A rental firm supplies flying schools with six-rotor training drones. Students fly figures of eight with them for the pilot's licence, often ten flights a day, and land them badly. Between schools the drones travel folded in vans. The firm needs a middle-priced drone that one instructor can unfold and fly, and that its own workshop can mend. Some lessons are flown with a practice load hung underneath.

The drone works on dusty fields and wet grass and isn't flown in rain. The firm's chargers serve 12-cell lithium packs, which fixes the supply. The maker moulds plastics and casts and machines light alloys. It has no moulds that unscrew a thread, and its tumbler is too small for large sheet parts.

| Need | Target or limit |
|---|---|
| Yearly volume | 1,500 |
| Practice load | 5 kg, up to 250 mm high, clear of the ground |
| Take-off mass with load | under 25 kg, the licence class |
| Supply | 44.4 V nominal |
| Hover without load | 20 minutes on 80% of the charge |
| Full thrust | at least twice the loaded weight |
| Span over turning rotors | at most 2.7 m |
| Folded | within a circle of 1.25 m, at most 0.75 m high |
| Unfolding | one person, no tools, 3 minutes |
| Battery change | no tools, 1 minute |
| Landing | 3 g with load, also tail first |
| Workshop repair | propellers and landing gear changed with hand tools, without adhesive |
| Surroundings | dust and wet grass |

---

**How large the rotors can be**

My opening mass budget is 16 kg, but the pieces add up to about 18.2 kg without the load's straps, and the cables to 0.85 kg. I size everything for 19 kg, or 24 kg with the load. Hovering empty, each rotor lifts 19 × 9.81 / 6 = 31 N.

Six equal rotors on a ring stand as far from each other as from the centre. With 762 mm propellers at 822 mm, neighbouring discs clear by 60 mm and the span is 2 × 822 + 762 = 2,406 mm. With the same gap, 864 mm propellers would span 2 × 924 + 864 = 2,712 mm, over the limit. Propellers of 711 mm would need 7% more power.

A 762 mm disc has 0.456 m², so 31 N takes 164 W ideally. At an assumed 58% overall, six take 1.7 kW. A 16 Ah pack holds 710 Wh; 80% of that lasts 20 minutes. The 711 mm propellers would give under 19, so 762 mm it is.

Each rotor is driven directly by an outrunner of 100 rpm/V, which gives 0.095 N m/A. I expect 4,050 rpm and 122 N at full throttle, with the pack sagging to 43 V. That takes 47 A, or 4.5 N m. The motor is rated for 1.8 N m continuously and 5.5 N m at peak. A loaded hover needs about 1.4 N m, so full throttle is for short bursts only. The 80 A controller covers the 58 A peak.

**Folding without losing stiffness**

Rigid propellers can't be stowed: the folded pods lie about 500 mm from the centre and from each other. Set across the radius, 762 mm propellers would collide; turned outward, they would leave the 1.25 m circle. So each blade turns on an 8 mm steel pin and is laid back along its arm.

Arms that fold down would make a narrower package. Their pods would hang only about 40 mm above the grass, though. I fold them sideways about a vertical M5 bolt, 380 mm from the centre. Each swings 113 degrees and snaps into a clip on the next arm. The pods then lie 501 mm from the centre, inside a circle of about 1.09 m.

Full thrust puts 122 N × 442 mm = 54 N m on the joint. A snap latch would be quicker, but 0.1 mm of play over the lock's 45 mm becomes 1 mm at the rotor. Instead the inner hinge ends in a threaded half shell, and a saddle on the outer tube closes it into a ring. A 52 mm sleeve screws over both and draws them together on a taper; it can run 4 mm further up as they wear. The 5 mm pitch lets go after four turns. Hinge and saddle are moulded in glass-filled nylon. Their stress and creep under the 54 N m must be worked out before release. The sleeve's blank is moulded too, but its thread is turned, since we have no unscrewing cores.

The outer arm is a 35 × 32 mm carbon tube. Even the whole 54 N m gives only 43 MPa in it. The inner arm is a 35 × 40 mm rounded aluminium section with a 1.5 mm wall, which can't turn in its seat as a round tube could. At the outer root bolt it bears 122 N × 690 mm = 84 N m; with the bolt holes taken off, that is about 57 MPa, well below the 170 MPa at which 6063-T6 yields.

**A body that clamps six arms**

Two ribbed nylon mouldings hold 104 mm of each tube. Welded plates would be tougher, but would need separate seats, bosses and covers. Two M4 bolts per arm run through steel sleeves 0.5 mm shorter than the stack, so the bolts squeeze the tube by that much and then land on steel. Two more M4 screws close the rim beside each tube.

The lower half has a central well for the distribution board. The controller, receiver and power module sit above it on a plate, under a blue ASA canopy with a foam gasket. A thermoformed canopy would have cheaper tooling, but no moulded bosses for its six screws.

At full throttle the board carries 6 × 47.3 = 284 A, so the satellite antenna and compass stand away from it, on a mast 341 mm out on the right arm.

**Pods and propellers**

At 9,000 pods a year, dies pay. Mount, clamp cap, stator carrier and rotor cap are cast in A380 and machined only where they fit something. Vanes in the rotor cap draw air in through the pod's floor, past the controller and up through the stator. Lift passes from the cap into the shaft's head, then through a clip and shim to the lower of two sealed 6901 bearings.

A blade of about 54 g, centred 160 mm out, pulls 0.054 × 0.16 × 424² = 1.6 kN; I allow 1.7 kN. A forged hub below and a forged strap above hold both ends of each pin, so that neither has to carry it as a cantilever. The blades are moulded in glass-filled nylon. In the eye the mean stress is about 15 MPa, and I expect three times that at the edge of the bore. Thrust bends the root as well. Whether damp nylon lasts under both isn't shown: it needs a fatigue sum, and a thicker root if that fails.

**Battery, load and landing**

A pack on top would bury the electronics that the workshop must reach. It hangs below instead, on a punched tray 300 mm above the ground. Two 12 mm square tubes under the tray leave 288 mm for the load. Above the case, 89 mm remain below the body for hands and leads, which puts the arms at 530 mm.

Battery and load at 3 g press on the tray with 9.1 kg × 9.81 × 3 = 270 N. The 2 mm sheet has only 69 mm⁴ at its narrow ends; the two tubes add 1,680 mm⁴ and see 72 MPa, of the 170 that 6063-T6 bears. Two straps and a folded aluminium case hold the pack, and a 350 A anti-spark plug is the only isolator. The load hangs in two lashing straps of its own. They pass over tray and bars in slots of the rubber pad, where they are laid before the pack goes on, and their cam buckles grip harder the more the load pulls. Tray, tubes and case are too large for our tumbler, so their edges are broken 0.3 mm with brushes.

Skids and front legs are 20 × 1.5 mm 6061 tube and the rear legs 20 × 2.5 mm, all sawn and drilled, in moulded clamps. In a tail-first landing each skid end takes 353 N, 228 mm beyond its clamp: 80 N m / 375 mm³ = 214 MPa, against a yield of 240. A 1 mm wall would see 298 MPa and bend.

**Cables, assembly and service**

A 12 AWG pair and a three-core lead run in a braided sleeve through each arm and its hinge. They snake inside the tubes, which gives 55 mm of slack for the 45 mm that folding draws.

The board goes into the lower body first, then the six inner arms, then the upper body with its bolts. Undercarriage, outer arms and pods follow, then electronics and canopy. Propellers and battery come last. Two strap bolts free a pair of blades; legs and skids come off with screws.

**Check against the brief**

- Volume: the moulds and dies suit 1,500 a year. Price: not costed, so whether it is middling stays open until the pieces are priced.
- Load: met on paper. The tray and its bars carry 5 kg, with 288 mm of height below. At 3 g the load pulls with 5 × 9.81 × 3 = 147 N, or 37 N on each of the straps' four runs. A deep hanger would use up the 288 − 250 = 38 mm under the tallest load; the straps take 1 mm and leave 37 mm for the bending of skids and legs, which the drop test must show to be enough. The straps weigh 90 g and stay off in flights without load, as the hover has no margin. A load less than 170 mm wide doesn't fill both straps and goes into a box first. The tray needs a load trial, above all at the roots of its lanced tabs, which must also show that the load doesn't slip in its straps.
- Take-off mass: 24.2 kg by adding up, under 25; the first unit must be weighed.
- Supply: met, 44.4 V.
- Hover: 20 minutes with no margin and the load's straps off, to be tested. If it falls short, the pack must grow within the 0.8 kg left under the mass limit. With the load I expect 14.
- Thrust: 732 N against 235 N loaded, 3.1 times; to be tested on a stand, along with the blades' flex.
- Span: met, 2,406 mm of 2,700.
- Folded: met, about 1.09 m across, of 1.25, and 658 mm high at the antenna, of 750.
- Unfolding and battery change: no tools needed; times to be tested.
- Landing: not shown yet. Tail first, the skids have 11% in hand at the clamp's edge, but at the bolt hole inside it 353 N × 252 mm = 89 N m would mean 237 MPa, even before the hole is taken off. Unless the clamp proves to take its share, they need a thicker wall. Each rear leg is pushed up with 353 × 388 / 136 = 1,007 N, 106 mm out from its rail clamp. That is 107 N m, which would put 285 MPa on a 1.5 mm wall, against 240; the 2.5 mm wall sees 107 N m / 537 mm³ = 199 MPa. The front legs are pulled down with 1,007 − 353 = 654 N and see 185 MPa, so they keep the thinner wall, to spare the hover. A drop test must show how much the front legs share. Before it, the moulded sockets and clamps, with their inserts and screws, must be calculated for these forces.
- Repair: to be tested. Propellers and landing gear come off with hand tools. Plain screws without a locknut would need fresh threadlocker, so on propellers and landing gear these have a nylon locking patch instead and are new at each change. Before release, a running test must show that they hold the propellers.
- Dust and wet grass: to be tested. Bearings are sealed and speed controllers potted, but the battery case has open vents, so rain stays excluded.

Two more weak spots remain. The hinge screws hold in a 1.5 mm tube wall, three threads, so they only pin the hinge and get 0.3 N m. If they loosen in the running test, tapped plates must back the wall. The rubber skid caps hold by squeeze alone and may pull off in long grass; each needs a screw through cap and skid, which isn't in the model yet.

design.py (build123d, millimetres) builds the pieces and their assembly, and ends with product, the parts list, where each made piece names the folder of its shop programs. Its other words: bodies: what moves as one, the first standing still; joins: how the copies of a body hold; joints: a tree, each at 0 in the pose drawn; stops: copies that meet at the end of a range; cables: drawn only; order: each copy with the way it comes from, and how far; show: about six seconds of the product at work; carries: the load of its use; yearly: how many are made in a year; spec: the ratings, loads, sizes and flows of such a product; drives: what moves each axis; tools: tool points with their payload; balances: it walks, flies, swims or balances; tolerances: datums, sizes and fits that matter, by piece. Part 1 of 3:

FILE: design.py
"""Six-rotor pilot trainer with folding arms. The nose points to +y; arm 1 lies along +x."""

from functools import cache
from math import cos, hypot, radians, sin, tan

from build123d import *


# Layout. Stations along an arm are measured from the body's centre.
ARMS = range(6)
ARM_STEP = 60
ARM_Z = 530
FOLD_R = 380
ROTOR_R = 822
FOLD_ANGLE, FOLD_STOP = 113, 113.5  # in the next arm's clip; on the bumper
ROTOR_HEADINGS = (90, -29, -33, 11, 122, 89)  # propellers as parked, from +x
DRAFT, RIB_DRAFT, DIE_DRAFT, FORGE_DRAFT = 1, 0.6, 2, 3
SHUT_OFF = 4  # lean of the faces on which a mould's halves close on each other
LEAD_IN = 0.6
EDGE_BREAK = 0.3  # brushed onto the cut edges of the battery's case, tray and cross bars
PRESS, STRETCH = 0.04, 0.08  # interference of a pressed shaft, and of a tube in rubber
BEAD = 0.5  # by which the gripping bands of rubber collars, caps and plugs are squeezed
CORD, CORD_GAP, CORD_GROOVE = 1.5, 1.2, 2  # an O-ring in a groove, squeezed by a fifth, gives each clip and blade its friction
SPLIT = 0.4  # half the gap of a split clamp
CLEAR = {3: 3.4, 4: 4.5, 5: 5.5, 6: 6.6}  # clearance holes by screw size

# Body; heights from the arm plane
BODY_R = 168
BODY_QUARTER = [(BODY_R, 33), (133, 64), (114, 128), (53, 163.2)]
BODY_TOP, BODY_KNEE, BODY_BOTTOM, BODY_BEVEL = 27, -30, -46, 12
BODY_WALL, WEB, RIB = 3, 2.5, 2.3
POCKET_R = 1.2  # inside corners of both halves: half a wall
BAND = 15  # hollow rim of the lower half
WELL_R = 60  # central well, from its centre to its flats
RING_RIBS = (90, 118, 146)
SIDE_RIB_Y, LEG_RIB_X, LEG_RIB_Y = 20, 123.8, 19.8  # the ribs that run through the leg bosses start inside the side ribs
ROOT_BOLTS, ROOT_SEAT, ROOT_BOSS_D, ROOT_WELL_D = (104, 132), 23, 17, 13
BODY_GAP, DECK_FLOOR = 2 * SPLIT, 2.8  # the halves stand apart, so that their screws squeeze the tubes
LIP_EDGES, LIP_Z = (2.8, 4.1), -1  # a lip inside the rim closes that gap
ROOT_SLEEVE, ROOT_NIP, ROOT_WASHER = (4.2, 6), 0.5, (4.3, 12, 1)  # a sleeve dowels tube and halves, and is shorter than the three by the nip
ROOT_HOLE_D, ROOT_SLEEVE_L = ROOT_SLEEVE[1] + 0.1, 2 * ROOT_SEAT - ROOT_NIP
RIM_SCREWS, RIM_SEAT = [(159, -26), (159, 26)], 4.5  # beside each tube where it leaves the body
WASHER_M4, WASHER_M5 = (4.3, 9, 0.8), (5.3, 10, 1)  # ISO 7089: bore, outside, thickness
CABLE_NOTCH_D = 30
VENT_W, VENT_PITCH, VENT_R = 5, 7.5, 0.8
POST_R, POST_TOP, BOSS_D = 158, 34, 9
AERIAL_AT, AERIAL_HEADING, WALL_HOLE_Z = (-123.5, -96), 196.5, 13
NOTCH_AT, NOTCH_HEADING, ANTENNA_LEAD_D = (157, 42.7), 48.5, 3  # the antenna's lead is laid in a notch under the gasket

# Canopy: each tier has convex half plans at a height, the slope of its flanks, and a spherical roof (radius, y of its crown, top)
CANOPY_Z, CANOPY_WALL, CANOPY_SEAT = 28, 2.2, 38.5
CANOPY_SLOT, CANOPY_RECESS_D = 4.4, 8.2  # radial slots take up the two mouldings' shrinkage, 0.7 each way at each screw
GASKET_Z, GASKET_T, GASKET_EDGES, SEAL_T = 26, 3, (0.4, 3.6), 0.5
CANOPY_DOME = (690, 0, 58)
BROW = (38, 1.6, 5)  # over the status lamp: width, overhang, height
CANOPY_TIERS = [
    ([[(71, -152), (113, -20), (90, 20)], [(58, -87), (121, -38), (124, 38), (95, 70)]], 45, 35, (420, 6, 73)),  # rear shoulders
    ([[(40, -34), (127, 30), (124, 52), (71, 152)]], 45, 35, (420, -18, 80)),  # front shoulders
    ([[(48, -180), (80, -20), (80, 45), (48, 180)]], 37, 25, (340, 3, 86)),  # spine
]

# Electronics
BOARD_Z, BOARD_T, BOARD_R = -30, 2, 54
BOARD_HOLES = [(x, y) for x in (-43, 43) for y in (-25, 25)]
SOCKET_R, GLAND_X, AUX_SOCKET_Y = 34, 15, 50
MAIN_LEAD_D, GLAND_D, GROMMET_D, WELL_DRAINS = 10, 16, 14, [(0, -50), (0, 50)]
TERMINAL_D, TERMINAL_FLANGE, PALM_W, PALM_T, PALM_REACH, BARREL_L = 9, 1, 13, 2.5, 14, 18
TERMINALS = [(-GLAND_X, PALM_REACH), (GLAND_X, PALM_REACH)]
XT60, XT30 = (16, 8, 7.2), (10, 5, 5)  # length, width, pin pitch
PLATE, PLATE_CORNER = (140, 84, 2), 6
PLATE_HOLES = [(x, y) for x in (-63, 63) for y in (-36, 36)]
PAD = (30, 46, 2, 3)
CONTROLLER, POWER_MODULE, RECEIVER, MODULE_X = (46, 72, 18), (32, 53, 14), (34, 52, 13), 43

# Inner arm
TUBE_W, TUBE_H, TUBE_CORNER, TUBE_WALL = 35, 40, 14, 1.5
TUBE_START = 64
TROUGH_W, TROUGH_CROWN = TUBE_W + 0.9, 21  # the mouth of its seat in the body, and the flat on that seat's back
COLLAR_D, COLLAR_L = 54, 13

# Fold joint; x from the pivot's station
SOCKET_MOUTH, SOCKET_FLOOR, BLOCK_START, BLOCK_END = -63, -18, -16, 11
HINGE_W, HINGE_H = 41, 46
HINGE_SCREWS, PORT_X, PORT_D = (-54, -24), -39, 8
PIVOT_Y, PIVOT_D, EAR_TOP, EAR_TIP, FORK_R, EYE_HALF = 27, 5, 24.5, 35, 18.15, 17.85
EYE_GROOVES, EYE_GROOVE_H, EYE_CORE = (-12, -6, 0, 6, 12), 3.4, 9.6
WASHER_SEAT, MOUTH_R = 17.25, 2.5  # the thrust washers' recesses, and the radius on the knuckle's cable mouth
THREAD_D, THREAD_CORE, THREAD_PITCH, THREAD_END, TONGUE_END = 44, 41.4, 5, 34, 56  # stub trapezoidal thread
THREAD_CREST, THREAD_PLAY, BACKLASH, THREAD_RELIEF = 1.8, 0.3, 0.4, (19, 27)  # the relief is measured from the sleeve's mouth
THREAD_CHAMFER = (THREAD_D + THREAD_PLAY - THREAD_CORE) / 2  # 45 degrees at both ends of the sleeve's thread, so that it runs out without a fin
CONE_R = (20.6, 19.2)  # the sleeve can run 4 further up this taper to press tongue and saddle together
TONGUE_BEVEL = 5.6  # the tip is cut back square to the neighbouring pod's bumper
SADDLE_X, SADDLE_RELIEF, PLUG_END = 12.5, 0.3, 37
SADDLE_PEGS, PEG_D, PEG_HOLE_D, PEG_END = (18, 30), 4, 4.05, 13.8
SLEEVE_X, SLEEVE_L, SLEEVE_D, SLEEVE_TRAVEL = 15, 64, 52, 45
CARBON_D, CARBON_BORE, CARBON_X = 35, 32, 7
CLIP_AT, CLIP_T, CLIP_HALF, LUG_HALF = (4, -30), 9, 24.5, 9
CLIP_WRAP = 33  # degrees by which each jaw reaches past the middle of the tube
NEXT_CLIP = Vector(FOLD_R + CLIP_AT[0], CLIP_AT[1]).rotate(Axis.Z, ARM_STEP)
CLIP_REACH = PIVOT_Y + (Vector(FOLD_R, PIVOT_Y) - NEXT_CLIP).dot(Vector(0, -1).rotate(Axis.Z, FOLD_ANGLE))
CLIP_SWING = FOLD_ANGLE + 90 - ARM_STEP
INNER_L = FOLD_R + SOCKET_FLOOR - TUBE_START

# Drive pod; origin where the rotor's axis meets the tube's
POD_R, POD_BOTTOM, POD_FLOOR = 45, -21, -19
NECK_END, NECK_HALF, NECK_T, NECK_R, TUBE_STOP = -88, 23, 7, 20.5, -50
CLAMP_X, CLAMP_Y, CLAMP_PITCH, CLAMP_EAR_D, CLAMP_SEAT, CAP_FLANGE = -76.5, 23.4, 9, 7.2, 5, 2.6
CLAMP_SCREWS = [(CLAMP_X + x, y) for x in (-CLAMP_PITCH / 2, CLAMP_PITCH / 2) for y in (-CLAMP_Y, CLAMP_Y)]
RIVET_X, RIVET_HOLE_D = -68, 3.3
BUMPER = (CLAMP_PITCH, 6, 3, 1)
CARRIER_Z, REGISTER_D, TOWER_D, TOWER_BORE = -3.4, 85, 30, 21
CARRIER_SCREWS = [(x, y) for x in (-26, 26) for y in (-26, 26)]
WINDOW_R, WINDOW_D, LAMP_X, LAMP_HOLE, LAMP_HOLE_D, LAMP_EAR = 28, 18, -26, (-36, 8), 6, 2
POD_VENTS = [(-36, 20), (-30.5, 32), (-25, 34), (30.5, 32), (36, 20)]  # y and length of the air inlets in the floor
ESC, ESC_Y = (66, 32, 10), -5
PHASE_PLUG, LAMP_PLUG = (14, 12, 14, 8), (4.2, 4, 6, 3)  # length, width, socket's depth, plug's grip
PHASE_SOCKET_X, LAMP_SOCKET_X = -20, -16
BEARING_BORE, BEARING_D, BEARING_W = 12, 24, 6  # 6901
STATOR_D, STATOR_Z, STATOR_H, SLOTS, POLES = 81, 10, 20, 36, 42
STATOR_TOP = STATOR_Z + STATOR_H
STATOR_HUB_D, YOKE_BORE, SPOKE_W = 33.6, 54, 2
BELL_D, RING_BORE, RING_Z, RING_TOP, CAP_Z, CAP_TOP = 88, 85, 1, 34, 31, 41
VANES, OUTLET_W, OUTLET_TOP, OUTLET_GROOVE_D = 12, 14, 36.5, 86.4
CAP_WEB_Z, SKIRT_BORE, SKIRT_TOP, PRELOAD_H = 38.8, 86.4, 8, 0.4
SHAFT_SEAT_D, SHAFT_HEAD_D, SHAFT_END, PILOT_H, SHIM_T, GROOVE_D, E_CLIP_T = 15, 17.5, -7.1, 2, 0.5, 9, 1.1
SHAFT_SHOULDER, SHAFT_BORE, SHAFT_BORE_END = STATOR_TOP + PRELOAD_H, 8, 0
JOURNAL_D = BEARING_BORE - 0.006  # g6, so that the wave washer can slide the inner rings
BEARING_SEAT_D = BEARING_D - 0.014  # N7, with retaining compound for when the motor is hot
FLANGE_D, STATOR_SEAT_D, SPIGOT_D = REGISTER_D - 0.1, TOWER_D - 0.06, RING_BORE - 0.04  # slip, bonded, bonded
CARBON_L = ROTOR_R + TUBE_STOP - FOLD_R - CARBON_X

# Propeller, 30 inch; heights from the rotor cap
HUB_SCREWS, HUB_BASE = [(x, y) for x in (-9, 9) for y in (-13, 13)], 4
BLADE_X, STRAP_BOLT_X, ROOT_D, ROOT_T, PIN_D, PIN_L = 39, 21, 24, 9, 8, 18
HUB_PAD, WASHER_T, STRAP_T, BOLT_SEAT, BOLT_SEAT_D = 4.4, 0.5, 6, 5, 9.5
BUSH_BORE, BUSH_D, ROOT_PLAY, ROOT_RING, FORGE_STOCK = PIN_D + 0.04, 10, 0.3, 16, 1
HUB_TOP = HUB_PAD + 2 * WASHER_T + ROOT_T + ROOT_PLAY
PIN_SOCKET = PIN_L - HUB_TOP + 0.5
PILOT_SEAT = (SHAFT_HEAD_D + 0.08, PILOT_H + 0.15)
# radius, leading edge, trailing edge, thickness, pitch angle, camber in percent
BLADE_ROWS = [(44, 9, -9, 6, 0, 0), (53, 12.5, -12, 6.1, 2, 0), (66, 17, -18, 6, 12, 2), (85, 19, -27, 5.4, 18, 5), (110, 20, -33, 5, 18, 6), (145, 20, -31, 4.6, 15.5, 6),
              (190, 19.5, -26, 4.1, 13, 6), (240, 19, -20.5, 3.5, 11, 6), (290, 18, -15.5, 3, 9.5, 6), (328, 16.5, -12, 2.6, 8, 6), (356, 12, -9, 2.1, 7.5, 6), (381, 6, -6, 1.6, 7, 5)]

# Antenna mast; heights from the hinge's top
FOOT, FOOT_POST_D, FOOT_TOP, MAST_D, MAST_BORE, MAST_Z, MAST_L = (40, 15, 3), 14.5, 22, 8, 5, 6, 72
SET_SCREW_Z = 16
TIES, TIE_W, TIE_T = (225, 290), 3.6, 1  # they hold the antenna's lead to the front of the arm

# Undercarriage
SKID_X, SKID_Z, SKID_L, LEG_D, LEG_WALL, LEG_Y, SPLAY = 285, 15, 640, 20, 1.5, 68, 20
SKID_WALL, REAR_LEG_WALL, SKID_CAP_L, SKID_CAP_END = 1.5, 2.5, 62, 5  # a tail-first landing bends the rear legs most
LEG_SPAN = (ARM_Z + BODY_BOTTOM - SKID_Z) / cos(radians(SPLAY))  # from the body's underside to the skid's axis
LEG_TOP_X = SKID_X - LEG_SPAN * sin(radians(SPLAY))
FITTING_R = 13  # outside of sockets, clamps and tees
LEG_BORE, LEG_START, LEG_BOLT, LEG_SOCKET_L, LEG_PLATE_T = 20.25, 9, 32, 48, 5
LEG_L = round(LEG_SPAN - LEG_START - LEG_D / 2 - 1)
LEG_SCREWS = [(x, y) for x in (85, 107) for y in (-18, 18)]  # x from the centre, y from the leg
TEE_HALF, TEE_STEM, TEE_BOLT, TEE_SCREW, TEE_WEB = 24, 42, 31, 17, 4.4
RAIL_D, RAIL_WALL, RAIL_L, RAIL_X, RAIL_Z, RAIL_BOSS_R = 16, 1.5, 172, 149, 310, 11
RAIL_OFFSET = (SKID_X - RAIL_X) * cos(radians(SPLAY)) - (RAIL_Z - SKID_Z) * sin(radians(SPLAY))
RAIL_STATION = LEG_SPAN - (SKID_X - RAIL_X) * sin(radians(SPLAY)) - (RAIL_Z - SKID_Z) * cos(radians(SPLAY))
PINCH_X, PINCH_HALF, CLAMP_HALF = 17, 4.5, 14
TRAY_T, TRAY_BOLT_Y, TRAY_CORNER = 2, 38, 4
TRAY_STEPS = [(236, 236), (272, 172), (316, 104)]
TRAY_TOP = RAIL_Z - RAIL_D / 2
BAR, BAR_WALL, BAR_L, BAR_ACCESS_D = 12, 1, TRAY_STEPS[-1][0], 8  # two square tubes carry the tray from rail to rail
TAB_W, TAB_H, TAB_PLAY = 70, 10, 0.5  # a lanced tab at each end of the battery
TRAY_WINDOWS, WINDOW_CORNER = [(46, 24, 71, 61), (62, 56, 63, 0)], 8  # length, width, x, y

# Battery, 12S 16 Ah
CELLS, GRIP_T, LINER_T = (204, 158, 87), 2, 3
GRIP_PAD, CASE_LINER = (200, 154, GRIP_T, 6), (196, 56, LINER_T, 6)
CASE, CASE_T, CASE_CORNER = (210, 164, 90), 1, 4
STRAP_Y, STRAP_W, WEBBING_T = 20, 20, 1.2
LOAD_STRAP_X, LOAD_STRAP_SPAN = TRAY_WINDOWS[0][2], 2 * TRAY_WINDOWS[0][3] - TRAY_WINDOWS[0][1]  # down through the tray's outer windows, outside both cross bars
LEAD_EXITS, LEAD_EXIT_Z = (-68, 54), -72  # on the rear face, from the middle of its top edge
CELLS_Z = TRAY_TOP + GRIP_T
CASE_TOP = CELLS_Z + CELLS[2] + LINER_T + CASE_T
MAIN_PLUG, MAIN_PLUG_AT, MAIN_PLUG_LEAN = (40, 20, 36, 20), (CASE[0] / 2 + 10, -80, 350), 35
BALANCE_SOCKET, BALANCE_AT = (20, 10, 16), (-CASE[0] / 2 - 5, -62, 372)
TAB_Y, TAB_L, STRAP_SLOT = CASE[1] / 2 + TAB_PLAY + TRAY_T / 2, TAB_H + TRAY_T / 2, (4, STRAP_W + 3, 1)

UP = (Align.CENTER, Align.CENTER, Align.MIN)
DOWN = (Align.CENTER, Align.CENTER, Align.MAX)


def both_sides(half):
    """An anticlockwise outline from its +x half."""
    return half + [(-x, y) for x, y in reversed(half)]


def swung(point, angle):
    v = Vector(*point).rotate(Axis.Z, angle)
    return v.X, v.Y


def inset(points, by):
    """An anticlockwise polygon with every side moved inward."""
    moved = []
    for a, b, c in zip(points[-1:] + points, points, points[1:] + points[:1]):
        n, m = (Vector(p[1] - q[1], q[0] - p[0]).normalized() for p, q in ((a, b), (b, c)))
        corner = Vector(*b) + (n + m) * (by / (1 + n.dot(m)))
        moved.append((corner.X, corner.Y))
    return moved


def stepped(points, levels):
    """A faceted solid through levels (z, inset) of one polygon."""
    loops = [[(x, y, z) for x, y in inset(points, by)] for z, by in levels]
    sides = [(a[i - 1], a[i], b[i], b[i - 1]) for a, b in zip(loops, loops[1:]) for i in range(len(points))]
    return Solid(Shell([Face(Wire.make_polygon(corners)) for corners in (loops[0], *sides, loops[-1])]))


def prism(points, z0, z1, draft=DRAFT):
    """A polygon at z0, narrowing toward z1."""
    return stepped(points, [(z0, 0), (z1, abs(z1 - z0) * tan(radians(draft)))])


def drafted(plan, z0, z1, angle):
    """A sketch raised from z0 to z1, its sides leaning in."""
    with BuildPart() as solid:
        extrude(Plane.XY.offset(z0) * plan, z1 - z0)
        draft(solid.faces().filter_by(Plane.XY, reverse=True), Plane.XY.offset(z0), angle)
    return solid.part


def oblong(x0, x1, y0, y1):
    return [(x0, y0), (x1, y0), (x1, y1), (x0, y1)]


def turned(profile):
    """A profile of (radius, z) revolved about z."""
    with BuildPart() as solid:
        with BuildSketch(Plane.XZ):
            Polygon(*profile, align=None)
        revolve(axis=Axis.Z)
    return solid.part


def peg(d, z0, z1, draft=0.0):
    """A round boss or pin, d across at z0, narrowing toward z1."""
    return turned([(0, z0), (d / 2, z0), (d / 2 - abs(z1 - z0) * tan(radians(draft)), z1), (0, z1)])


def ring(bore, d, z0, z1):
    return turned(oblong(bore / 2, d / 2, z0, z1))


def washer(bore, d, thick):
    return ring(bore, d, 0, thick)


def lead_in(d, z):
    """The chamfer at the upper mouth of a hole."""
    return turned([(0, z - LEAD_IN), (d / 2, z - LEAD_IN), (d / 2 + LEAD_IN, z), (0, z)])


def rib(a, b, height, thick=RIB):
    """A drafted rib from a to b, standing on z = 0."""
    length = hypot(b[0] - a[0], b[1] - a[1])
    dx, dy = (a[1] - b[1]) * thick / 2 / length, (b[0] - a[0]) * thick / 2 / length
    return prism([(a[0] - dx, a[1] - dy), (b[0] - dx, b[1] - dy), (b[0] + dx, b[1] + dy), (a[0] + dx, a[1] + dy)], 0, height, RIB_DRAFT)


def rounded(pockets, mouth, radius=POCKET_R):
    """Pockets that open at the height mouth, each with all its other edges rounded."""
    return [pocket.fillet(radius, [edge for edge in pocket.edges() if abs(edge.center().Z - mouth) > 0.01]) for pocket in pockets.solids()]


def barrel(width, height, corner, x0, x1):
    """A rounded bar along x, its sides drafted from z = 0."""
    top = width / 2 - height / 2 * tan(radians(DRAFT))
    with BuildPart() as solid:
        with BuildSketch(Plane.YZ.offset(x0)) as section:
            Polygon(*both_sides([(top, -height / 2), (width / 2, 0), (top, height / 2)]), align=None)
            fillet([v for v in section.vertices() if abs(v.Y) > 1], corner)
        extrude(amount=x1 - x0)
    return solid.part


ALONG_X, ALONG_Y, FLIP = Rot(0, 90, 0), Rot(-90, 0, 0), Rot(180, 0, 0)  # turn z to +x, +y and -z
OUTLINE = both_sides([(x, -y) for x, y in reversed(BODY_QUARTER)] + BODY_QUARTER)
WELL = [swung((WELL_R / cos(radians(30)), 0), 30 + ARM_STEP * k) for k in ARMS]
BODY_END = BODY_QUARTER[-1][1]
LEG_BOSSES = [(sx * x, sy * LEG_Y + y) for sx in (1, -1) for sy in (-1, 1) for x, y in LEG_SCREWS]
LEAN = tan(radians(DRAFT))


# ---------------------------------------------------------------- Body

@cache
def canopy_form(wall, base):
    """The canopy as a solid, less a wall's thickness, from the height base up. Inside, each roof meets its flanks and the skirt in a radius of half the wall"""
    def roofed(block, radius, y, top):
        cap = (block & Pos(0, y, top - radius) * ALONG_X * Solid.make_sphere(radius - wall)).solid()
        return cap.fillet(wall / 2, cap.faces().filter_by(GeomType.SPHERE).edges()) if wall else cap

    def mesa(plan, level, slope):
        block = prism(oblong(-200, 200, -200, 200), 30, 95, 0)
        for a, b in zip(plan, plan[1:] + plan[:1]):
            out = Vector(b[1] - a[1], a[0] - b[0]).normalized() * cos(radians(slope)) + Vector(0, 0, sin(radians(slope)))
            block = block.split(Plane((*a, level), z_dir=out).offset(-wall), Keep.BOTTOM)
        return block

    skirt = stepped(OUTLINE, [(z, wall + (z - CANOPY_Z) * tan(radians(6))) for z in (base, 95)])
    with BuildPart() as form:
        add(roofed(skirt, *CANOPY_DOME))
        for halves, level, slope, sphere in CANOPY_TIERS:
            add(roofed((Part() + [mesa(both_sides(half), level, slope) for half in halves]) & skirt, *sphere))
    return form.part


def canopy_room():
    """The hollow under the canopy, round its six screw bosses."""
    with BuildPart() as room:
        add(canopy_form(CANOPY_WALL, CANOPY_Z - 1))
        with PolarLocations(POST_R, 6):
            add(turned([(0, POST_TOP), (4.3, POST_TOP), (5.9, CANOPY_SEAT - 1), (6.1, 46), (0, 46)]), mode=Mode.SUBTRACT)
    return room.part


def make_canopy():
    with BuildPart() as canopy:
        add(canopy_form(0, CANOPY_Z))
        add(prism(oblong(-BROW[0] / 2, BROW[0] / 2, -BODY_END - BROW[1], -BODY_END + 5), CANOPY_Z, CANOPY_Z + BROW[2], 12))
        add(canopy_room(), mode=Mode.SUBTRACT)
        with PolarLocations(POST_R, 6):
            add(peg(CANOPY_RECESS_D, CANOPY_SEAT, 46, -3), mode=Mode.SUBTRACT)
        with BuildSketch(Plane.XY.offset(POST_TOP)), PolarLocations(POST_R, 6):
            SlotOverall(CANOPY_SLOT, CLEAR[3])
        extrude(amount=CANOPY_SEAT - POST_TOP, taper=-DRAFT, mode=Mode.SUBTRACT)
    return canopy.part


def make_gasket():
    """Sponge, squeezed by a third between the body's rim and the canopy"""
    with BuildPart() as gasket:
        with BuildSketch():
            Polygon(*inset(OUTLINE, GASKET_EDGES[0]), align=None)
            Polygon(*inset(OUTLINE, GASKET_EDGES[1]), align=None, mode=Mode.SUBTRACT)
        extrude(amount=GASKET_T)
    return gasket.part


@cache
def arm_trough():
    """The upper seat of an inner tube, which bears on its crown and wedges between its leaning sides, and the cable notch into the well."""
    foot = LIP_Z - 1
    with BuildPart() as trough:
        with BuildSketch(Plane.YZ.offset(TUBE_START - 0.3)) as section:
            Polygon(*both_sides([(TROUGH_W / 2 - z * tan(radians(SHUT_OFF)), z) for z in (foot, TUBE_H / 2)]), align=None)
            fillet(section.vertices().group_by(Axis.Y)[-1], TUBE_CORNER - 0.2)
        extrude(amount=BODY_R)
        add(ALONG_X * peg(CABLE_NOTCH_D, 0, TUBE_START))
        add(prism(oblong(WELL_R - 4, BODY_R + 10, -TUBE_W, TUBE_W), foot, TUBE_H, SHUT_OFF), mode=Mode.INTERSECT)
    return trough.part


def rim_band(outer, inner, z0, z1):
    """A band between two insets of the body's outline, narrowing toward z1."""
    return prism(inset(OUTLINE, outer), z0, z1) - prism(inset(OUTLINE, inner), z0, z1, -DRAFT)


def trough_wall():
    with BuildPart() as wall:
        with BuildSketch(Plane.YZ.offset(WELL_R + 1.5)):
            top = TUBE_H / 2 + WEB
            Polygon(*both_sides([(TROUGH_CROWN / 2, -top), (SIDE_RIB_Y, -13.5), (SIDE_RIB_Y, 13.5), (TROUGH_CROWN / 2, top)]), align=None)
        extrude(amount=BODY_R - WELL_R)
    return wall.part


def ribbing(height, rings, reach):
    """Troughs, bolt bosses and the web of ribs that both body halves have."""
    sector = [trough_wall(), rib(swung((WELL_R + 11, 0), 30), swung((reach, 0), 30), height)]
    sector += [rib((WELL_R + 1.5, y), (BODY_R, y), height) for y in (-SIDE_RIB_Y, 0, SIDE_RIB_Y)]
    sector += [Pos(x, 0) * peg(ROOT_BOSS_D, height, 0, -RIB_DRAFT) for x in ROOT_BOLTS]
    loops = [[swung((r, y), ARM_STEP * k) for k in ARMS for y in (-SIDE_RIB_Y, SIDE_RIB_Y)] for r in rings]
    hoops = [prism(inset(loop, -RIB / 2), 0, height, RIB_DRAFT) - prism(inset(loop, RIB / 2), 0, height, -RIB_DRAFT) for loop in loops]
    return [Rot(0, 0, ARM_STEP * k) * part for k in ARMS for part in sector] + hoops + [prism(inset(WELL, -BODY_WALL), 0, height, RIB_DRAFT)]


def wall_seat(x, y, heading):
    """A place on the upper body's drafted wall: z out of the wall, y up along it."""
    return Pos(x, y) * Rot(0, 0, heading + 90) * Rot(90 - DRAFT, 0, 0) * Pos(0, WALL_HOLE_Z)


LAMP_SEAT = wall_seat(0, -BODY_END, -90)
AERIAL_SEAT = wall_seat(*AERIAL_AT, AERIAL_HEADING)
WALL_HOLES = [(LAMP_SEAT, 8), (AERIAL_SEAT, 6.2)]
LEAD_NOTCH = Pos(*NOTCH_AT, GASKET_Z - ANTENNA_LEAD_D / 2) * Rot(0, 0, NOTCH_HEADING)


def upper_body_moulding():
    bosses = [Pos(x, y) * peg(BOSS_D, BODY_TOP + 1, 0, -RIB_DRAFT) for x, y in PLATE_HOLES]
    pads = [Rot(0, 0, ARM_STEP * k) * prism(oblong(x - 6, x + 7, y - 6, y + 6), DECK_FLOOR, RIM_SEAT) for k in ARMS for x, y in RIM_SCREWS]
    pockets = prism(inset(OUTLINE, BODY_WALL), DECK_FLOOR, BODY_TOP + 0.5, -RIB_DRAFT) - (ribbing(BODY_TOP + 1, RING_RIBS, swung((RING_RIBS[-1], SIDE_RIB_Y), -30)[0]) + bosses)
    lead = ANTENNA_LEAD_D / 2
    with BuildPart() as body:
        add(prism(inset(OUTLINE, BODY_GAP * LEAN), BODY_GAP, BODY_TOP))
        add(rim_band(*LIP_EDGES, BODY_GAP, LIP_Z))
        add(LEAD_NOTCH * prism(oblong(-5, 2, -lead, lead), -lead, 2 * lead, -3), mode=Mode.SUBTRACT)
        add(rounded(pockets, BODY_TOP + 0.5), mode=Mode.SUBTRACT)
        add(pads)
        add(prism(WELL, 0, BODY_TOP, -RIB_DRAFT) - bosses, mode=Mode.SUBTRACT)
        with BuildSketch(Plane.XY.offset(GASKET_Z)):
            Polygon(*OUTLINE, align=None)
            Polygon(*inset(OUTLINE, GASKET_EDGES[1] + 0.4), align=None, mode=Mode.SUBTRACT)
        extrude(amount=GASKET_T, mode=Mode.SUBTRACT)
        with PolarLocations(POST_R, 6):
            add(peg(BOSS_D, POST_TOP, ROOT_SEAT - 2, -DRAFT))
            add(peg(4, POST_TOP, POST_TOP - 8), mode=Mode.SUBTRACT)
        with PolarLocations(0, 6):
            add(arm_trough(), mode=Mode.SUBTRACT)
            with Locations(*[(x, 0) for x in ROOT_BOLTS]):
                add(peg(ROOT_WELL_D, ROOT_SEAT, BODY_TOP, -DRAFT), mode=Mode.SUBTRACT)
                add(peg(ROOT_HOLE_D, 0, ROOT_SEAT) + lead_in(ROOT_HOLE_D - 0.4, ROOT_SEAT), mode=Mode.SUBTRACT)
            with Locations(*RIM_SCREWS):
                add(peg(BOSS_D, BODY_GAP, ROOT_NIP, 30))  # it lands once the nip is taken up
                add(peg(CLEAR[4], 0, RIM_SEAT, -DRAFT), mode=Mode.SUBTRACT)
        with Locations(*PLATE_HOLES):
            add(peg(4, BODY_TOP, BODY_TOP - 8), mode=Mode.SUBTRACT)
            add(peg(5, 0, BODY_TOP - 10, RIB_DRAFT), mode=Mode.SUBTRACT)
    return body.part


def make_upper_body():
    with BuildPart() as body:
        add(upper_body_moulding())
        for seat, d in WALL_HOLES:
            add(seat * peg(d, 1, -4), mode=Mode.SUBTRACT)
    return body.part


def well_room():
    return rounded(prism(inset(WELL, -0.5), 0, BODY_BOTTOM + WEB, RIB_DRAFT), 0)[0]


def make_lower_body():
    knee, floor = -BODY_KNEE * LEAN, BODY_BOTTOM + WEB
    bosses = [Pos(x, y) * peg(10, BODY_BOTTOM - 1, 0, -RIB_DRAFT) for x, y in LEG_BOSSES]
    outer_ring = [((RING_RIBS[1], -SIDE_RIB_Y), (RING_RIBS[1], SIDE_RIB_Y)), ((LEG_RIB_X, LEG_RIB_Y), swung((LEG_RIB_X, -LEG_RIB_Y), ARM_STEP))]
    ribs = ribbing(BODY_BOTTOM - 1, RING_RIBS[:1], BODY_R) + [Rot(0, 0, ARM_STEP * k) * rib(a, b, BODY_BOTTOM - 1) for k in ARMS for a, b in outer_ring]
    pockets = prism(inset(OUTLINE, BAND), BODY_BOTTOM - 0.5, -WEB, RIB_DRAFT) - (ribs + bosses)
    # The rim is cored from above, except under the arms and at both ends, where slots core it from below.
    slotted = [(ARM_STEP * k, BODY_R, 8) for k in ARMS] + [(90, BODY_END, 10), (270, BODY_END, 10)]
    channel = stepped(OUTLINE, [(0, WEB), (BODY_KNEE + 1, WEB + knee), (BODY_KNEE - 10, WEB + 8)]) - prism(inset(OUTLINE, BAND - 1.8), 0, BODY_BOTTOM, -RIB_DRAFT)
    channel = channel.fillet(POCKET_R, channel.edges().group_by(Axis.Z)[0])
    channel -= [Rot(0, 0, a) * prism(oblong(r - 20, r + 5, -n * VENT_PITCH / 2 - 1, n * VENT_PITCH / 2 + 1), 0, BODY_BOTTOM, -RIB_DRAFT) for a, r, n in slotted]
    moat = prism(oblong(BODY_R - BAND + 2, BODY_R - WEB, 19.6, 21.4), 0, -9.5) + prism(oblong(BODY_R - 4.4, BODY_R - WEB, 19.6, 31.5), 0, -9.5)  # round a rim screw's boss
    channel += [Rot(0, 0, ARM_STEP * k) * part for k in ARMS for part in (moat, mirror(moat, Plane.XZ))]
    with BuildPart() as body:
        add(stepped(OUTLINE, [(0, 0), (BODY_KNEE, knee), (BODY_BOTTOM, BODY_BEVEL)]))
        add(rounded(pockets, BODY_BOTTOM - 0.5), mode=Mode.SUBTRACT)
        add(channel, mode=Mode.SUBTRACT)
        add(rim_band(LIP_EDGES[0] - 0.5, LIP_EDGES[1] + 0.3, 0, LIP_Z - BODY_GAP), mode=Mode.SUBTRACT)
        for angle, r, count in slotted:
            slot = prism(oblong(r - BAND + WEB, r - BODY_WALL, -VENT_W / 2, VENT_W / 2), BODY_BOTTOM, LIP_Z - WEB, RIB_DRAFT)
            slots = Part() + [Pos(0, (i - (count - 1) / 2) * VENT_PITCH) * slot for i in range(count)]
            if r == BODY_R:
                slots -= [barrel(TROUGH_W + 2 * WEB, TUBE_H + 2 * WEB, TUBE_CORNER + WEB, r - 20, r), prism(oblong(r - 20, r, -40, 40), 0, -12, 0)]
            add(rounded(Rot(0, 0, angle) * slots, BODY_BOTTOM, VENT_R), mode=Mode.SUBTRACT)
        # The well, with its floor and the distribution board's bosses
        add(well_room(), mode=Mode.SUBTRACT)
        with Locations(*BOARD_HOLES):
            add(peg(8, BOARD_Z, floor, -DRAFT))
            add([peg(4, BOARD_Z, BOARD_Z - 8), peg(3.6, BOARD_Z - 8, floor, DRAFT)], mode=Mode.SUBTRACT)
        with Locations((-GLAND_X, 0), (GLAND_X, 0)):
            add(peg(GLAND_D + 0.3, floor, BODY_BOTTOM), mode=Mode.SUBTRACT)
        with Locations(*WELL_DRAINS):
            add(peg(4, floor, BODY_BOTTOM), mode=Mode.SUBTRACT)
        with PolarLocations(0, 6):
            add(FLIP * arm_trough(), mode=Mode.SUBTRACT)
            with Locations(*[(x, 0) for x in ROOT_BOLTS]):
                add(peg(ROOT_WELL_D, -ROOT_SEAT, BODY_BOTTOM, -RIB_DRAFT), mode=Mode.SUBTRACT)
                add(peg(ROOT_HOLE_D, 0, -ROOT_SEAT) + lead_in(ROOT_HOLE_D - 0.4, -TUBE_H / 2), mode=Mode.SUBTRACT)
            with Locations(*RIM_SCREWS):
                add(peg(5, 0, -10), mode=Mode.SUBTRACT)
        with Locations(*LEG_BOSSES):
            add(peg(5, BODY_BOTTOM, BODY_BOTTOM + 10), mode=Mode.SUBTRACT)
            add(peg(6.4, 0, BODY_BOTTOM + 12, RIB_DRAFT), mode=Mode.SUBTRACT)
    return body.part


def make_root_collar():
    with BuildPart() as collar:
        add(turned([(0, 0), (COLLAR_D / 2, 0), (COLLAR_D / 2 - 0.5, COLLAR_L - 2), (COLLAR_D / 2 - 2.5, COLLAR_L), (0, COLLAR_L)]))
        with BuildSketch():
            RectangleRounded(TUBE_H - STRETCH, TUBE_W - STRETCH, TUBE_CORNER - STRETCH / 2)
            with PolarLocations(COLLAR_D / 2, 40, 4.5):
                Circle(1.2)
        extrude(amount=COLLAR_L, mode=Mode.SUBTRACT)
        with BuildSketch():
            RectangleRounded(TUBE_H, TUBE_W, TUBE_CORNER)
            offset(amount=-BEAD, mode=Mode.SUBTRACT)
        extrude(amount=3)
    return collar.part


def make_board():
    """Power distribution board"""
    with BuildPart() as board:
        with BuildSketch():
            Circle(BOARD_R)
            with Locations(*BOARD_HOLES):
                Circle(1.6, mode=Mode.SUBTRACT)
            with PolarLocations(SOCKET_R, 6), GridLocations(0, XT60[2], 1, 2):
                Circle(2.25, mode=Mode.SUBTRACT)
            with Locations(*TERMINALS):
                Circle(TERMINAL_D / 2 + 0.05, mode=Mode.SUBTRACT)
            with Locations((0, AUX_SOCKET_Y)), GridLocations(XT30[2], 0, 2, 1):
                Circle(0.9, mode=Mode.SUBTRACT)
        extrude(amount=BOARD_T)
    return board.part


def make_electronics_plate():
    """Bridges the well"""
    with BuildPart() as plate:
        with BuildSketch():
            RectangleRounded(*PLATE[:2], PLATE_CORNER)
            with Locations(*PLATE_HOLES):
                Circle(CLEAR[3] / 2, mode=Mode.SUBTRACT)
        extrude(amount=PLATE[2])
    return plate.part


def make_slab(length, width, height, corner=3):
    with BuildPart() as slab:
        with BuildSketch():
            RectangleRounded(length, width, corner)
        extrude(amount=height)
    return slab.part


def make_foam_pad():
    return make_slab(*PAD)


def make_module(width, length, height):
    """A cased unit with a bank of 2.54 mm plugs at each end"""
    with BuildPart() as module:
        add(make_slab(width, length, height))
        chamfer(module.edges().group_by(Axis.Z)[-1], 0.8)
        with Locations((0, 0, 3)):
            Box(width - 10, length + 8, 8, align=UP)
    return module.part


def keyed(length, width):
    return [(-length / 2, -width / 2), (length / 2 - width / 3, -width / 2), (length / 2, -width / 6), (length / 2, width / 6), (length / 2 - width / 3, width / 2), (-length / 2, width / 2)]


def make_socket(length, width, height):
    """The shrouded half of a keyed two-pole power connector."""
    with BuildPart() as socket:
        add(prism(keyed(length, width), 0, height, 0))
        add(prism(inset(keyed(length, width), 0.8), height / 2, height, 0), mode=Mode.SUBTRACT)
    return socket.part


def make_plug(length, width, height, grip):
    """The other half, as it sits in the socket."""
    with BuildPart() as plug:
        add(prism(keyed(length, width), height, height + grip, 0))
        add(prism(inset(keyed(length, width), 0.8), height / 2, height, 0))
    return plug.part


def make_terminal():
    """A tapped bush, soldered through the board with its flange underneath"""
    flange, body = PALM_W / 2 + 0.5, TERMINAL_D / 2
    return turned([(3, -TERMINAL_FLANGE), (flange, -TERMINAL_FLANGE), (flange, 0), (body, 0), (body, 7.5), (body - 0.5, 8), (3, 8)])


def make_cable_lug():
    """Right-angled and narrow, so that it hooks through a gland's hole and locknut; the palm's face is z = 0"""
    with BuildPart() as lug:
        with BuildSketch():
            Circle(PALM_W / 2)
            SlotCenterPoint((0, -PALM_REACH / 2), (0, 0), 9.6)
            Circle(CLEAR[6] / 2, mode=Mode.SUBTRACT)
        extrude(amount=-PALM_T)
        with Locations((0, -PALM_REACH)):
            add(ring(7, 9.4, -BARREL_L, -PALM_T))
    return lug.part


def make_grommet():
    bore, neck, lip = MAIN_LEAD_D / 2 + 0.05, GROMMET_D / 2, GROMMET_D / 2 + 2
    return turned([(bore, -1.5), (lip, -1.5), (lip, 0), (neck, 0), (neck, CASE_T), (lip, CASE_T), (lip, CASE_T + 1.5), (bore, CASE_T + 1.5)])


def make_gland():
    """M16 x 1.5; it takes a pull on the main lead off the board's terminals"""
    with BuildPart() as gland:
        add(turned([(0, -8), (GLAND_D / 2, -8), (GLAND_D / 2, 5.5), (10.6, 5.5), (10.6, 19), (7.6, 25), (0, 25)]))
        with BuildSketch():
            RegularPolygon(9.5, 6, major_radius=False)
        extrude(amount=3.5)
        Hole(MAIN_LEAD_D / 2)
    return gland.part


def make_status_lamp():
    with BuildPart() as lamp:
        with BuildSketch() as face:
            Polygon(*both_sides([(9, -10), (15, 14)]), align=None)
            fillet(face.vertices(), 2.5)
        extrude(amount=5, taper=12)
        add(peg(7.9, 0, -2.5))
    return lamp.part


def make_aerial():
    """A whip on an elbow, with an M6 x 0.75 bulkhead thread."""
    with BuildPart() as aerial:
        add(turned([(0, -8), (3, -8), (3, 0), (5, 0), (5, 14), (4, 15), (4, 27), (0, 27)]))
        with Locations(Pos(0, 0, 27) * Rot(72, 0, 0)):
            add(turned([(0, -7), (4, -7), (5.5, -5), (5.5, 12), (4.5, 16), (3, 104), (0, 105)]))
    return aerial.part


# ---------------------------------------------------------------- Arms

def make_inner_tube():
    with BuildPart() as tube:
        with BuildSketch(Plane.YZ):
            RectangleRounded(TUBE_W, TUBE_H, TUBE_CORNER)
            RectangleRounded(TUBE_W - 2 * TUBE_WALL, TUBE_H - 2 * TUBE_WALL, TUBE_CORNER - TUBE_WALL, mode=Mode.SUBTRACT)
        extrude(amount=INNER_L)
        with Locations(*[(x - TUBE_START, 0) for x in ROOT_BOLTS]):
            Cylinder(ROOT_HOLE_D / 2, TUBE_H, mode=Mode.SUBTRACT)
        with Locations(*[(FOLD_R + x - TUBE_START, 0) for x in HINGE_SCREWS]):
            Cylinder(1.5, TUBE_H, mode=Mode.SUBTRACT)  # tapped M3: the hinge's socket bears the bending, and its screws only pin it
            Cylinder(1.5, TUBE_W, rotation=(90, 0, 0), mode=Mode.SUBTRACT)
        with Locations((FOLD_R + PORT_X - TUBE_START, 0)):
            Cylinder(PORT_D / 2, TUBE_H, align=UP, mode=Mode.SUBTRACT)
    return tube.part


def hinge_socket():
    """The room for the inner tube, and the cable way through its floor."""
    with BuildPart() as room:
        for x, play, corner in ((SOCKET_FLOOR, 0.2, TUBE_CORNER), (SOCKET_MOUTH + 1, 0.3, TUBE_CORNER - 1.6), (SOCKET_MOUTH - 1, 4 * LEAD_IN, TUBE_CORNER - 0.5)):
            with BuildSketch(Plane.YZ.offset(x)):
                RectangleRounded(TUBE_W + play, TUBE_H + play, corner)
        loft(ruled=True)
        add(ALONG_X * peg(28, SOCKET_FLOOR, BLOCK_START + 3, DRAFT))
    return room.part


def hinge_fork(reach=EAR_TIP + 5):
    """The room in which the outer tube swings, open toward +y."""
    with BuildPart() as room:
        for r, x0, x1 in ((FORK_R, BLOCK_START + 2, BLOCK_END), (CARBON_D / 2 + 0.05, BLOCK_END, TONGUE_END + 1)):
            flank = [(y, r + y * tan(radians(0.5)) + lead) for y, lead in ((0, 0), (EAR_TIP - 2.5, 0), (EAR_TIP, 1), (reach, 1))]
            with BuildSketch(Plane.YZ.offset(x0)):
                with BuildLine():
                    ThreePointArc((0, r), (-r, 0), (0, -r))
                    Polyline(*[(y, -z) for y, z in flank], *reversed(flank))
                make_face()
            extrude(amount=x1 - x0)
        add(prism([(BLOCK_START, -30), (BLOCK_START + 3, -30), (BLOCK_START + 2.2, 40), (BLOCK_START, 40)], -30, 30, 0), mode=Mode.SUBTRACT)
    return room.part


def thread_run(outer_d, degrees, crest=THREAD_CREST):
    """A length of the 30 degree thread about z, starting on +x half a pitch up."""
    inner, outer = THREAD_CORE / 2 - 0.5, outer_d / 2
    root = crest / 2 + (outer - inner) * tan(radians(15))
    with BuildPart() as run:
        with BuildSketch(Plane.XZ):
            Polygon((inner, -root), (outer, -crest / 2), (outer, crest / 2), (inner, root), align=None)
        sweep(path=Edge.make_helix(THREAD_PITCH, THREAD_PITCH * degrees / 360, outer), is_frenet=True)
    return Pos(0, 0, THREAD_PITCH / 2) * run.part


def along_thread(degrees):
    return Pos(0, 0, THREAD_PITCH * degrees / 360) * Rot(0, 0, degrees)


def lock_profile(start):
    """The outside that tongue and saddle share, as (x, radius)."""
    return (start, 0), (TONGUE_END, 0), (TONGUE_END, CONE_R[1]), (THREAD_END, CONE_R[0]), (THREAD_END - 0.5, THREAD_CORE / 2), (start, THREAD_CORE / 2)


def hinge_moulding():
    fan = [[(-13.5, 32), (-13.5, 26), (-7.5, 27), (-7.5, 32)], [(-13.5, 24), (-13.5, 15.5), (-6, 22.5), (-7, 25)], [(-13.5, 12.5), (-13.5, 8), (-7.5, 8), (-3, 20), (-4.8, 21)],
           [(-5.5, 8), (3, 8), (1.3, 19.5), (-1.2, 19.5)], [(5, 8), (8.5, 8), (8.5, 22), (3.3, 20)], oblong(-13.5, 8.5, 2.5, 6)]
    with BuildPart() as ear:
        with BuildSketch() as plan:
            Polygon(*oblong(BLOCK_START, BLOCK_END, 0, EAR_TIP), align=None)
            fillet(plan.vertices().group_by(Axis.Y)[-1], 5)
        extrude(amount=EAR_TOP, taper=DRAFT)
        for pocket in fan:
            add(prism(pocket, EAR_TOP, EAR_TOP - 3.5, 2), mode=Mode.SUBTRACT)
    with BuildPart() as lug:
        with Locations(CLIP_AT):
            for z in (LUG_HALF - 0.2, -LUG_HALF):
                add([peg(CLIP_T, 0, z, DRAFT), prism(oblong(-2.2, 2.2, 0, 11), 0, z)])
            add(peg(2.6 + 2 * CORD_GROOVE, LUG_HALF - CORD_GAP, LUG_HALF), mode=Mode.SUBTRACT)
    bevel = Pos(TONGUE_END, -CONE_R[1]) * Rot(0, 0, CLIP_SWING - 180)
    with BuildPart() as hinge:
        add(barrel(HINGE_W, HINGE_H, TUBE_CORNER + 2.5, SOCKET_MOUTH, BLOCK_START + 1))
        add(barrel(THREAD_D + 1, HINGE_H + 1, 19.4, BLOCK_START + 1, BLOCK_END - 1) - prism(oblong(-30, 30, 1, 40), -30, 30, 0))
        add([ear.part, mirror(ear.part, Plane.XY, mode=Mode.PRIVATE), lug.part])
        # The tongue: half a threaded shell that ends in a taper
        with BuildSketch(Plane.XZ):
            Polygon(*lock_profile(BLOCK_END - 1), align=None)
        revolve(axis=Axis.X, revolution_arc=180)
        add([Pos(SLEEVE_X, 0) * ALONG_X * along_thread(185 + 360 * i) * thread_run(THREAD_D, 170) for i in range(3)])
        add([hinge_socket(), hinge_fork()], mode=Mode.SUBTRACT)
        add([bevel * prism(oblong(-TONGUE_BEVEL, 5, -20, 20), 0, z, -DRAFT) for z in (EAR_TOP, -EAR_TOP)], mode=Mode.SUBTRACT)
        with Locations(CLIP_AT):
            Cylinder(1.6, 2 * LUG_HALF, mode=Mode.SUBTRACT)
        with Locations((0, PIVOT_Y)):
            Cylinder(PIVOT_D / 2 - 0.5, 2 * EAR_TOP, mode=Mode.SUBTRACT)
    return hinge.part


def make_hinge():
    with BuildPart() as hinge:
        add(hinge_moulding())
        with Locations((0, PIVOT_Y)):
            Cylinder(PIVOT_D / 2 + 0.05, 2 * EAR_TOP, mode=Mode.SUBTRACT)
            add(lead_in(PIVOT_D + 0.1, EAR_TOP), mode=Mode.SUBTRACT)
        with Locations(*[(x, 0) for x in HINGE_SCREWS]):
            Cylinder(CLEAR[3] / 2, HINGE_H, mode=Mode.SUBTRACT)
            Cylinder(CLEAR[3] / 2, HINGE_W + 1, rotation=(90, 0, 0), mode=Mode.SUBTRACT)
        with Locations((PORT_X, 0)):
            Cylinder(PORT_D / 2, HINGE_H, align=UP, mode=Mode.SUBTRACT)
    return hinge.part


def knuckle_bore():
    """The cable way, with a bell mouth toward the fold."""
    r = 13.3
    with BuildPart() as bore:
        with BuildSketch():
            with BuildLine():
                Polyline((MOUTH_R - CARBON_X, r), (PLUG_END, r - 0.45), (PLUG_END, 0), (-CARBON_X, 0), (-CARBON_X, r + MOUTH_R))
                RadiusArc((-CARBON_X, r + MOUTH_R), (MOUTH_R - CARBON_X, r), -MOUTH_R)
            make_face()
        revolve(axis=Axis.X)
    return bore.part


def eye_grooves():
    """The hollows between the ribs on the back of the pivot's eye."""
    slots = Part() + [ALONG_Y * prism(oblong(-8, 8, z - EYE_GROOVE_H / 2, z + EYE_GROOVE_H / 2), PIVOT_Y + 0.5, PIVOT_Y + 9, -2) for z in EYE_GROOVES]
    return slots - Pos(0, PIVOT_Y) * peg(EYE_CORE, -EYE_HALF, EYE_HALF)

def knuckle_moulding():
    """The outer hinge half: a hollow plug, bonded in the carbon tube, with the pivot's eye on a box section."""
    plug, head = CARBON_BORE / 2, 17.1
    pocket = prism(oblong(-2.7, 2.7, 6, PIVOT_Y - 6.4), EYE_HALF, 0, RIB_DRAFT) - ALONG_X * peg(2 * head - 0.6, -CARBON_X, CARBON_X)
    with BuildPart() as knuckle:
        with BuildSketch():
            SlotCenterPoint((0, PIVOT_Y / 2 + 4), (0, PIVOT_Y), 2 * CARBON_X - 0.6)
        extrude(amount=EYE_HALF, taper=RIB_DRAFT)
        add(pocket, mode=Mode.SUBTRACT)
        mirror(about=Plane.XY)
        add(ALONG_X * turned([(0, -CARBON_X), (head, -CARBON_X), (head, CARBON_X), (plug - 0.1, CARBON_X), (plug - 0.2, PLUG_END - 1), (plug - 1, PLUG_END), (0, PLUG_END)]))
        add([knuckle_bore(), eye_grooves()], mode=Mode.SUBTRACT)
        with Locations((0, PIVOT_Y)):
            add([peg(PIVOT_D - 1, 0, z, -RIB_DRAFT) for z in (EYE_HALF, -EYE_HALF)], mode=Mode.SUBTRACT)
            add([peg(WASHER_M5[1] + 0.1, side * WASHER_SEAT, side * EYE_HALF) for side in (1, -1)], mode=Mode.SUBTRACT)
    return knuckle.part


def make_knuckle():
    with BuildPart() as knuckle:
        add(knuckle_moulding())
        with Locations((0, PIVOT_Y)):
            Cylinder(PIVOT_D / 2 + 0.05, 2 * EYE_HALF, mode=Mode.SUBTRACT)
            add(lead_in(PIVOT_D + 0.1, WASHER_SEAT), mode=Mode.SUBTRACT)
        with Locations(*[(x, 0) for x in SADDLE_PEGS]):
            add(ALONG_Y * peg(PEG_HOLE_D, 0, CARBON_D), mode=Mode.SUBTRACT)
    return knuckle.part


def saddle_bore():
    """The tube's seat, and the relief that lets the edges meet the tongue's only along the taper, far from the pivot."""
    return ALONG_X * peg(CARBON_D + 0.1, SADDLE_X - 5, TONGUE_END + 5) + prism(oblong(SADDLE_X - 4, THREAD_END + 4, -25, 25), -1, SADDLE_RELIEF, 30)


def make_saddle():
    """Bonded on the outer tube opposite the tongue, with which the sleeve closes it into a ring. Two pegs pass through the tube into the knuckle and clock all three."""
    with BuildPart() as saddle:
        with BuildSketch():
            Polygon(*lock_profile(SADDLE_X), align=None)
        revolve(axis=Axis.X, revolution_arc=180)
        add(saddle_bore(), mode=Mode.SUBTRACT)
        with Locations(*[(x, 0) for x in SADDLE_PEGS]):
            add(turned([(0, PEG_END), (PEG_D / 2 - 0.5, PEG_END), (PEG_D / 2 - 0.03, PEG_END + 0.8), (PEG_D / 2 + 0.01, CARBON_D / 2 + 1), (0, CARBON_D / 2 + 1)]))
    return saddle.part


def sleeve_bore():
    thread, tip = THREAD_END - SLEEVE_X, TONGUE_END - SLEEVE_X
    slope = (CONE_R[0] - CONE_R[1]) / (tip - thread)
    return turned([(0, 0), (THREAD_CORE / 2, 0), (CONE_R[0] - (THREAD_RELIEF[1] - thread) * slope, THREAD_RELIEF[1]), (CONE_R[1] - 5 * slope, tip + 5),
                   (CARBON_D / 2 + 0.3, tip + 11), (CARBON_D / 2 + 0.2, SLEEVE_L), (0, SLEEVE_L)])


def sleeve_moulding():
    r = SLEEVE_D / 2
    with BuildPart() as sleeve:
        add(turned([(0, 0), (r, 0), (r - 0.9, 41), (21.6, 57), (21.5, 59), (21, 59.5), (20.9, SLEEVE_L - 0.6), (20.3, SLEEVE_L), (0, SLEEVE_L)]))
        with PolarLocations(r + 0.4, 30, 6):
            add(Rot(0, -1.3, 0) * peg(2.8, 3, 50, -0.3), mode=Mode.SUBTRACT)
        add(sleeve_bore(), mode=Mode.SUBTRACT)
    return sleeve.part


def make_sleeve():
    core, relief, (start, end) = (THREAD_CORE + THREAD_PLAY) / 2, THREAD_D / 2 + THREAD_PLAY, THREAD_RELIEF
    with BuildPart() as sleeve:
        add(sleeve_moulding())
        # The thread is cut on the lathe between two chamfers and ends in a relief, as the shop has no unscrewing cores
        add(turned([(0, 0), (relief, 0), (core, THREAD_CHAMFER), (core, start), (relief, start + THREAD_CHAMFER), (relief, end), (0, end)]), mode=Mode.SUBTRACT)
        groove = Pos(0, 0, BACKLASH / 2) * thread_run(THREAD_D + THREAD_PLAY, 360, THREAD_CREST + BACKLASH)
        for i in range(-1, 4):
            add(along_thread(360 * i + 20) * groove, mode=Mode.SUBTRACT)
    return sleeve.part


def make_clip():
    """A fork that snaps over the neighbouring arm's tube; its pivot is the z axis. Each jaw springs open by 2.8, at a strain of 2.2%, and the pair lets go at 37 to 49 N."""
    jaw, grip = -CLIP_REACH, CARBON_D / 2
    with BuildPart() as clip:
        for y in (-CLIP_T / 2, 0, CLIP_T / 2):
            d = abs(y) * LEAN
            lip = (jaw - (grip + d) * sin(radians(CLIP_WRAP)), (grip + d) * cos(radians(CLIP_WRAP)))
            with BuildSketch(Plane.XZ.offset(y)):
                with BuildLine():
                    Polyline((-d, 0), (-d, CLIP_HALF - d), (-7, CLIP_HALF - d))
                    ThreePointArc((-7, CLIP_HALF - d), (-29, 15.5 - d), (jaw + 11, 17.9 - d))
                    ThreePointArc((jaw + 11, 17.9 - d), (jaw, 20.8 - d), (jaw - 11, 17.8 - d))
                    Polyline((jaw - 11, 17.8 - d), (jaw - 17 + d, 21.3 - d), (jaw - 18.5 + d, 18.8 + d), lip)
                    RadiusArc(lip, (jaw + grip + d, 0), grip + d)
                    mirror(about=Plane.XZ)
                make_face()
        loft(ruled=True)
        Cylinder(CLIP_T / 2 + 0.2, 2 * CLIP_HALF + 1)
        with BuildSketch(Plane.YZ):  # the fork, with a lead-in for the O-ring at both faces
            Polygon(*both_sides([(3.3, -LUG_HALF), (5, -LUG_HALF - 0.8), (5, LUG_HALF + 0.8), (3.3, LUG_HALF)]), align=None)
        extrude(amount=CLIP_T / 2 + 1, both=True, mode=Mode.SUBTRACT)
        Cylinder(1.6, 2 * CLIP_HALF + 1, mode=Mode.SUBTRACT)
        # Waffle pockets in both faces
        cells = [oblong(x, x + 7, 1, 6.5) for x in (-15.5, -24.5, -33.5, -42.5)] + [oblong(x, x + 7, 8.5, 13.2) for x in (-24.5, -33.5)]
        cells += [[(-15.5, 8.5), (-8, 8.5), (-5.5, 11), (-5.5, 22.5), (-15.5, 17)], [(-45, 8.5), (-35.5, 8.5), (-35.5, 13), (-50.5, 16)]]
        pockets = [ALONG_Y * prism(cell, side * CLIP_T / 2, side * 1.2, 2) for cell in cells for side in (1, -1)]
        add(pockets + [FLIP * pocket for pocket in pockets], mode=Mode.SUBTRACT)
    return clip.part


def make_outer_tube():
    """The holes for the saddle's pegs and the pod's rivets are drilled in one jig, and set the rotor's axis parallel to the pivot."""
    with BuildPart() as tube:
        add(drilled_tube(CARBON_D, (CARBON_D - CARBON_BORE) / 2, CARBON_L, [(RIVET_HOLE_D, CARBON_L + RIVET_X - TUBE_STOP, 0)]))
        with Locations(*[(0, 0, x - CARBON_X) for x in SADDLE_PEGS]):
            add(ALONG_Y * peg(PEG_HOLE_D, 0, CARBON_D), mode=Mode.SUBTRACT)
    return tube.part


def make_mast_foot():
    with BuildPart() as foot:
        with BuildSketch():
            SlotOverall(FOOT[0], FOOT[1])
        extrude(amount=FOOT[2])
        Cylinder(FOOT_POST_D / 2, FOOT_TOP, align=UP)
        add(peg(MAST_D + 0.1, MAST_Z, FOOT_TOP), mode=Mode.SUBTRACT)
        with Locations(*[(x - PORT_X, 0) for x in HINGE_SCREWS]):
            Cylinder(CLEAR[3] / 2, FOOT[2], align=UP, mode=Mode.SUBTRACT)
        add(Pos(0, 0, SET_SCREW_Z) * ALONG_Y * peg(3, 0, FOOT_POST_D), mode=Mode.SUBTRACT)
    return foot.part


def make_mast():
    return ring(MAST_BORE, MAST_D, 0, MAST_L)


def make_cable_tie():
    """Round the inner tube and the antenna's lead"""
    with BuildPart() as tie:
        with BuildSketch(Plane.YZ):
            for grow, mode in ((TIE_T, Mode.ADD), (0, Mode.SUBTRACT)):
                RectangleRounded(TUBE_W + 2 * grow, TUBE_H + 2 * grow, TUBE_CORNER + grow, mode=mode)
                with Locations((TUBE_W / 2, 0)):
                    SlotCenterToCenter(ANTENNA_LEAD_D, ANTENNA_LEAD_D + 2 * grow, mode=mode)
            with Locations((0, -TUBE_H / 2 - 2)):
                Rectangle(5, 4)
        extrude(amount=TIE_W / 2, both=True)
    return tie.part


def make_antenna():
    """Satellite antenna with compass; the mast ends at z = 0."""
    return turned([(0, 0), (MAST_D / 2 + 0.05, 0), (MAST_D / 2 + 0.05, -10), (8, -10), (22, -7), (23, -6), (23, 1), (19.5, 4), (18.5, 23), (16, 26), (0, 27)])


# ---------------------------------------------------------------- Drive pods

def tube_seat():
    """The clamp's bore for a 35 mm arm tube."""
    return ALONG_X * turned([(0, NECK_END - 5), (CARBON_D / 2, NECK_END - 5), (CARBON_D / 2, TUBE_STOP), (0, TUBE_STOP + 0.8)])


def pod_room():
    """What is hollow in the mount, open upward: cup, tube trough and cable notch."""
    with BuildPart() as room:
        add(peg(REGISTER_D - 1.5, 0, POD_FLOOR, 2.5))
        for x, y in CARRIER_SCREWS:
            with BuildSketch(Plane.XY.offset(POD_FLOOR)):
                SlotCenterPoint((1.2 * x, 1.2 * y), (x, y), 9)
            extrude(amount=CARRIER_Z + 0.5 - POD_FLOOR, taper=2.5, mode=Mode.SUBTRACT)
        add(tube_seat())
        add(ALONG_X * peg(CARBON_BORE - 1, TUBE_STOP - 3, -35))
    return room.part


def neck_plan(start):
    """The flange that mount and cap share: it runs along the tube from start and blends into the cup."""
    with BuildSketch() as plan:
        with BuildLine():
            Line((-15, 0), (-15, 42))
            ThreePointArc((-15, 42), (-39, 28), (-66, NECK_HALF))
            Polyline((-66, NECK_HALF), (start, NECK_HALF), (start, 0))
            mirror(about=Plane.XZ)
        make_face()
    return plan.sketch


def pod_mount_casting():
    with BuildPart() as mount:
        add(peg(2 * POD_R, -SPLIT, POD_BOTTOM, DIE_DRAFT))
        fillet(mount.edges().group_by(Axis.Z)[0], 2.5)
        with BuildSketch(Plane.XY.offset(-SPLIT).reverse()):
            add(neck_plan(NECK_END))
        extrude(amount=NECK_T - 1, taper=DIE_DRAFT)
        with BuildSketch(Plane.XY.offset(-SPLIT).reverse()):
            with Locations((CLAMP_X, 0)):
                RectangleRounded(CLAMP_PITCH + CLAMP_EAR_D, 2 * CLAMP_Y + CLAMP_EAR_D, CLAMP_EAR_D / 2)
        extrude(amount=NECK_T, taper=DIE_DRAFT)
        add(ALONG_X * turned([(0, NECK_END + 0.3), (NECK_R, NECK_END + 1.2), (NECK_R, -30), (0, -30)]))
        split(bisect_by=Plane.XY.offset(-SPLIT), keep=Keep.BOTTOM)
        add(pod_room(), mode=Mode.SUBTRACT)
        with BuildSketch(Plane.XY.offset(POD_BOTTOM)):
            for y, length in POD_VENTS:
                with Locations((0, y)):
                    SlotOverall(length, 3.5)
        extrude(amount=POD_FLOOR - POD_BOTTOM, taper=5, mode=Mode.SUBTRACT)
    return mount.part
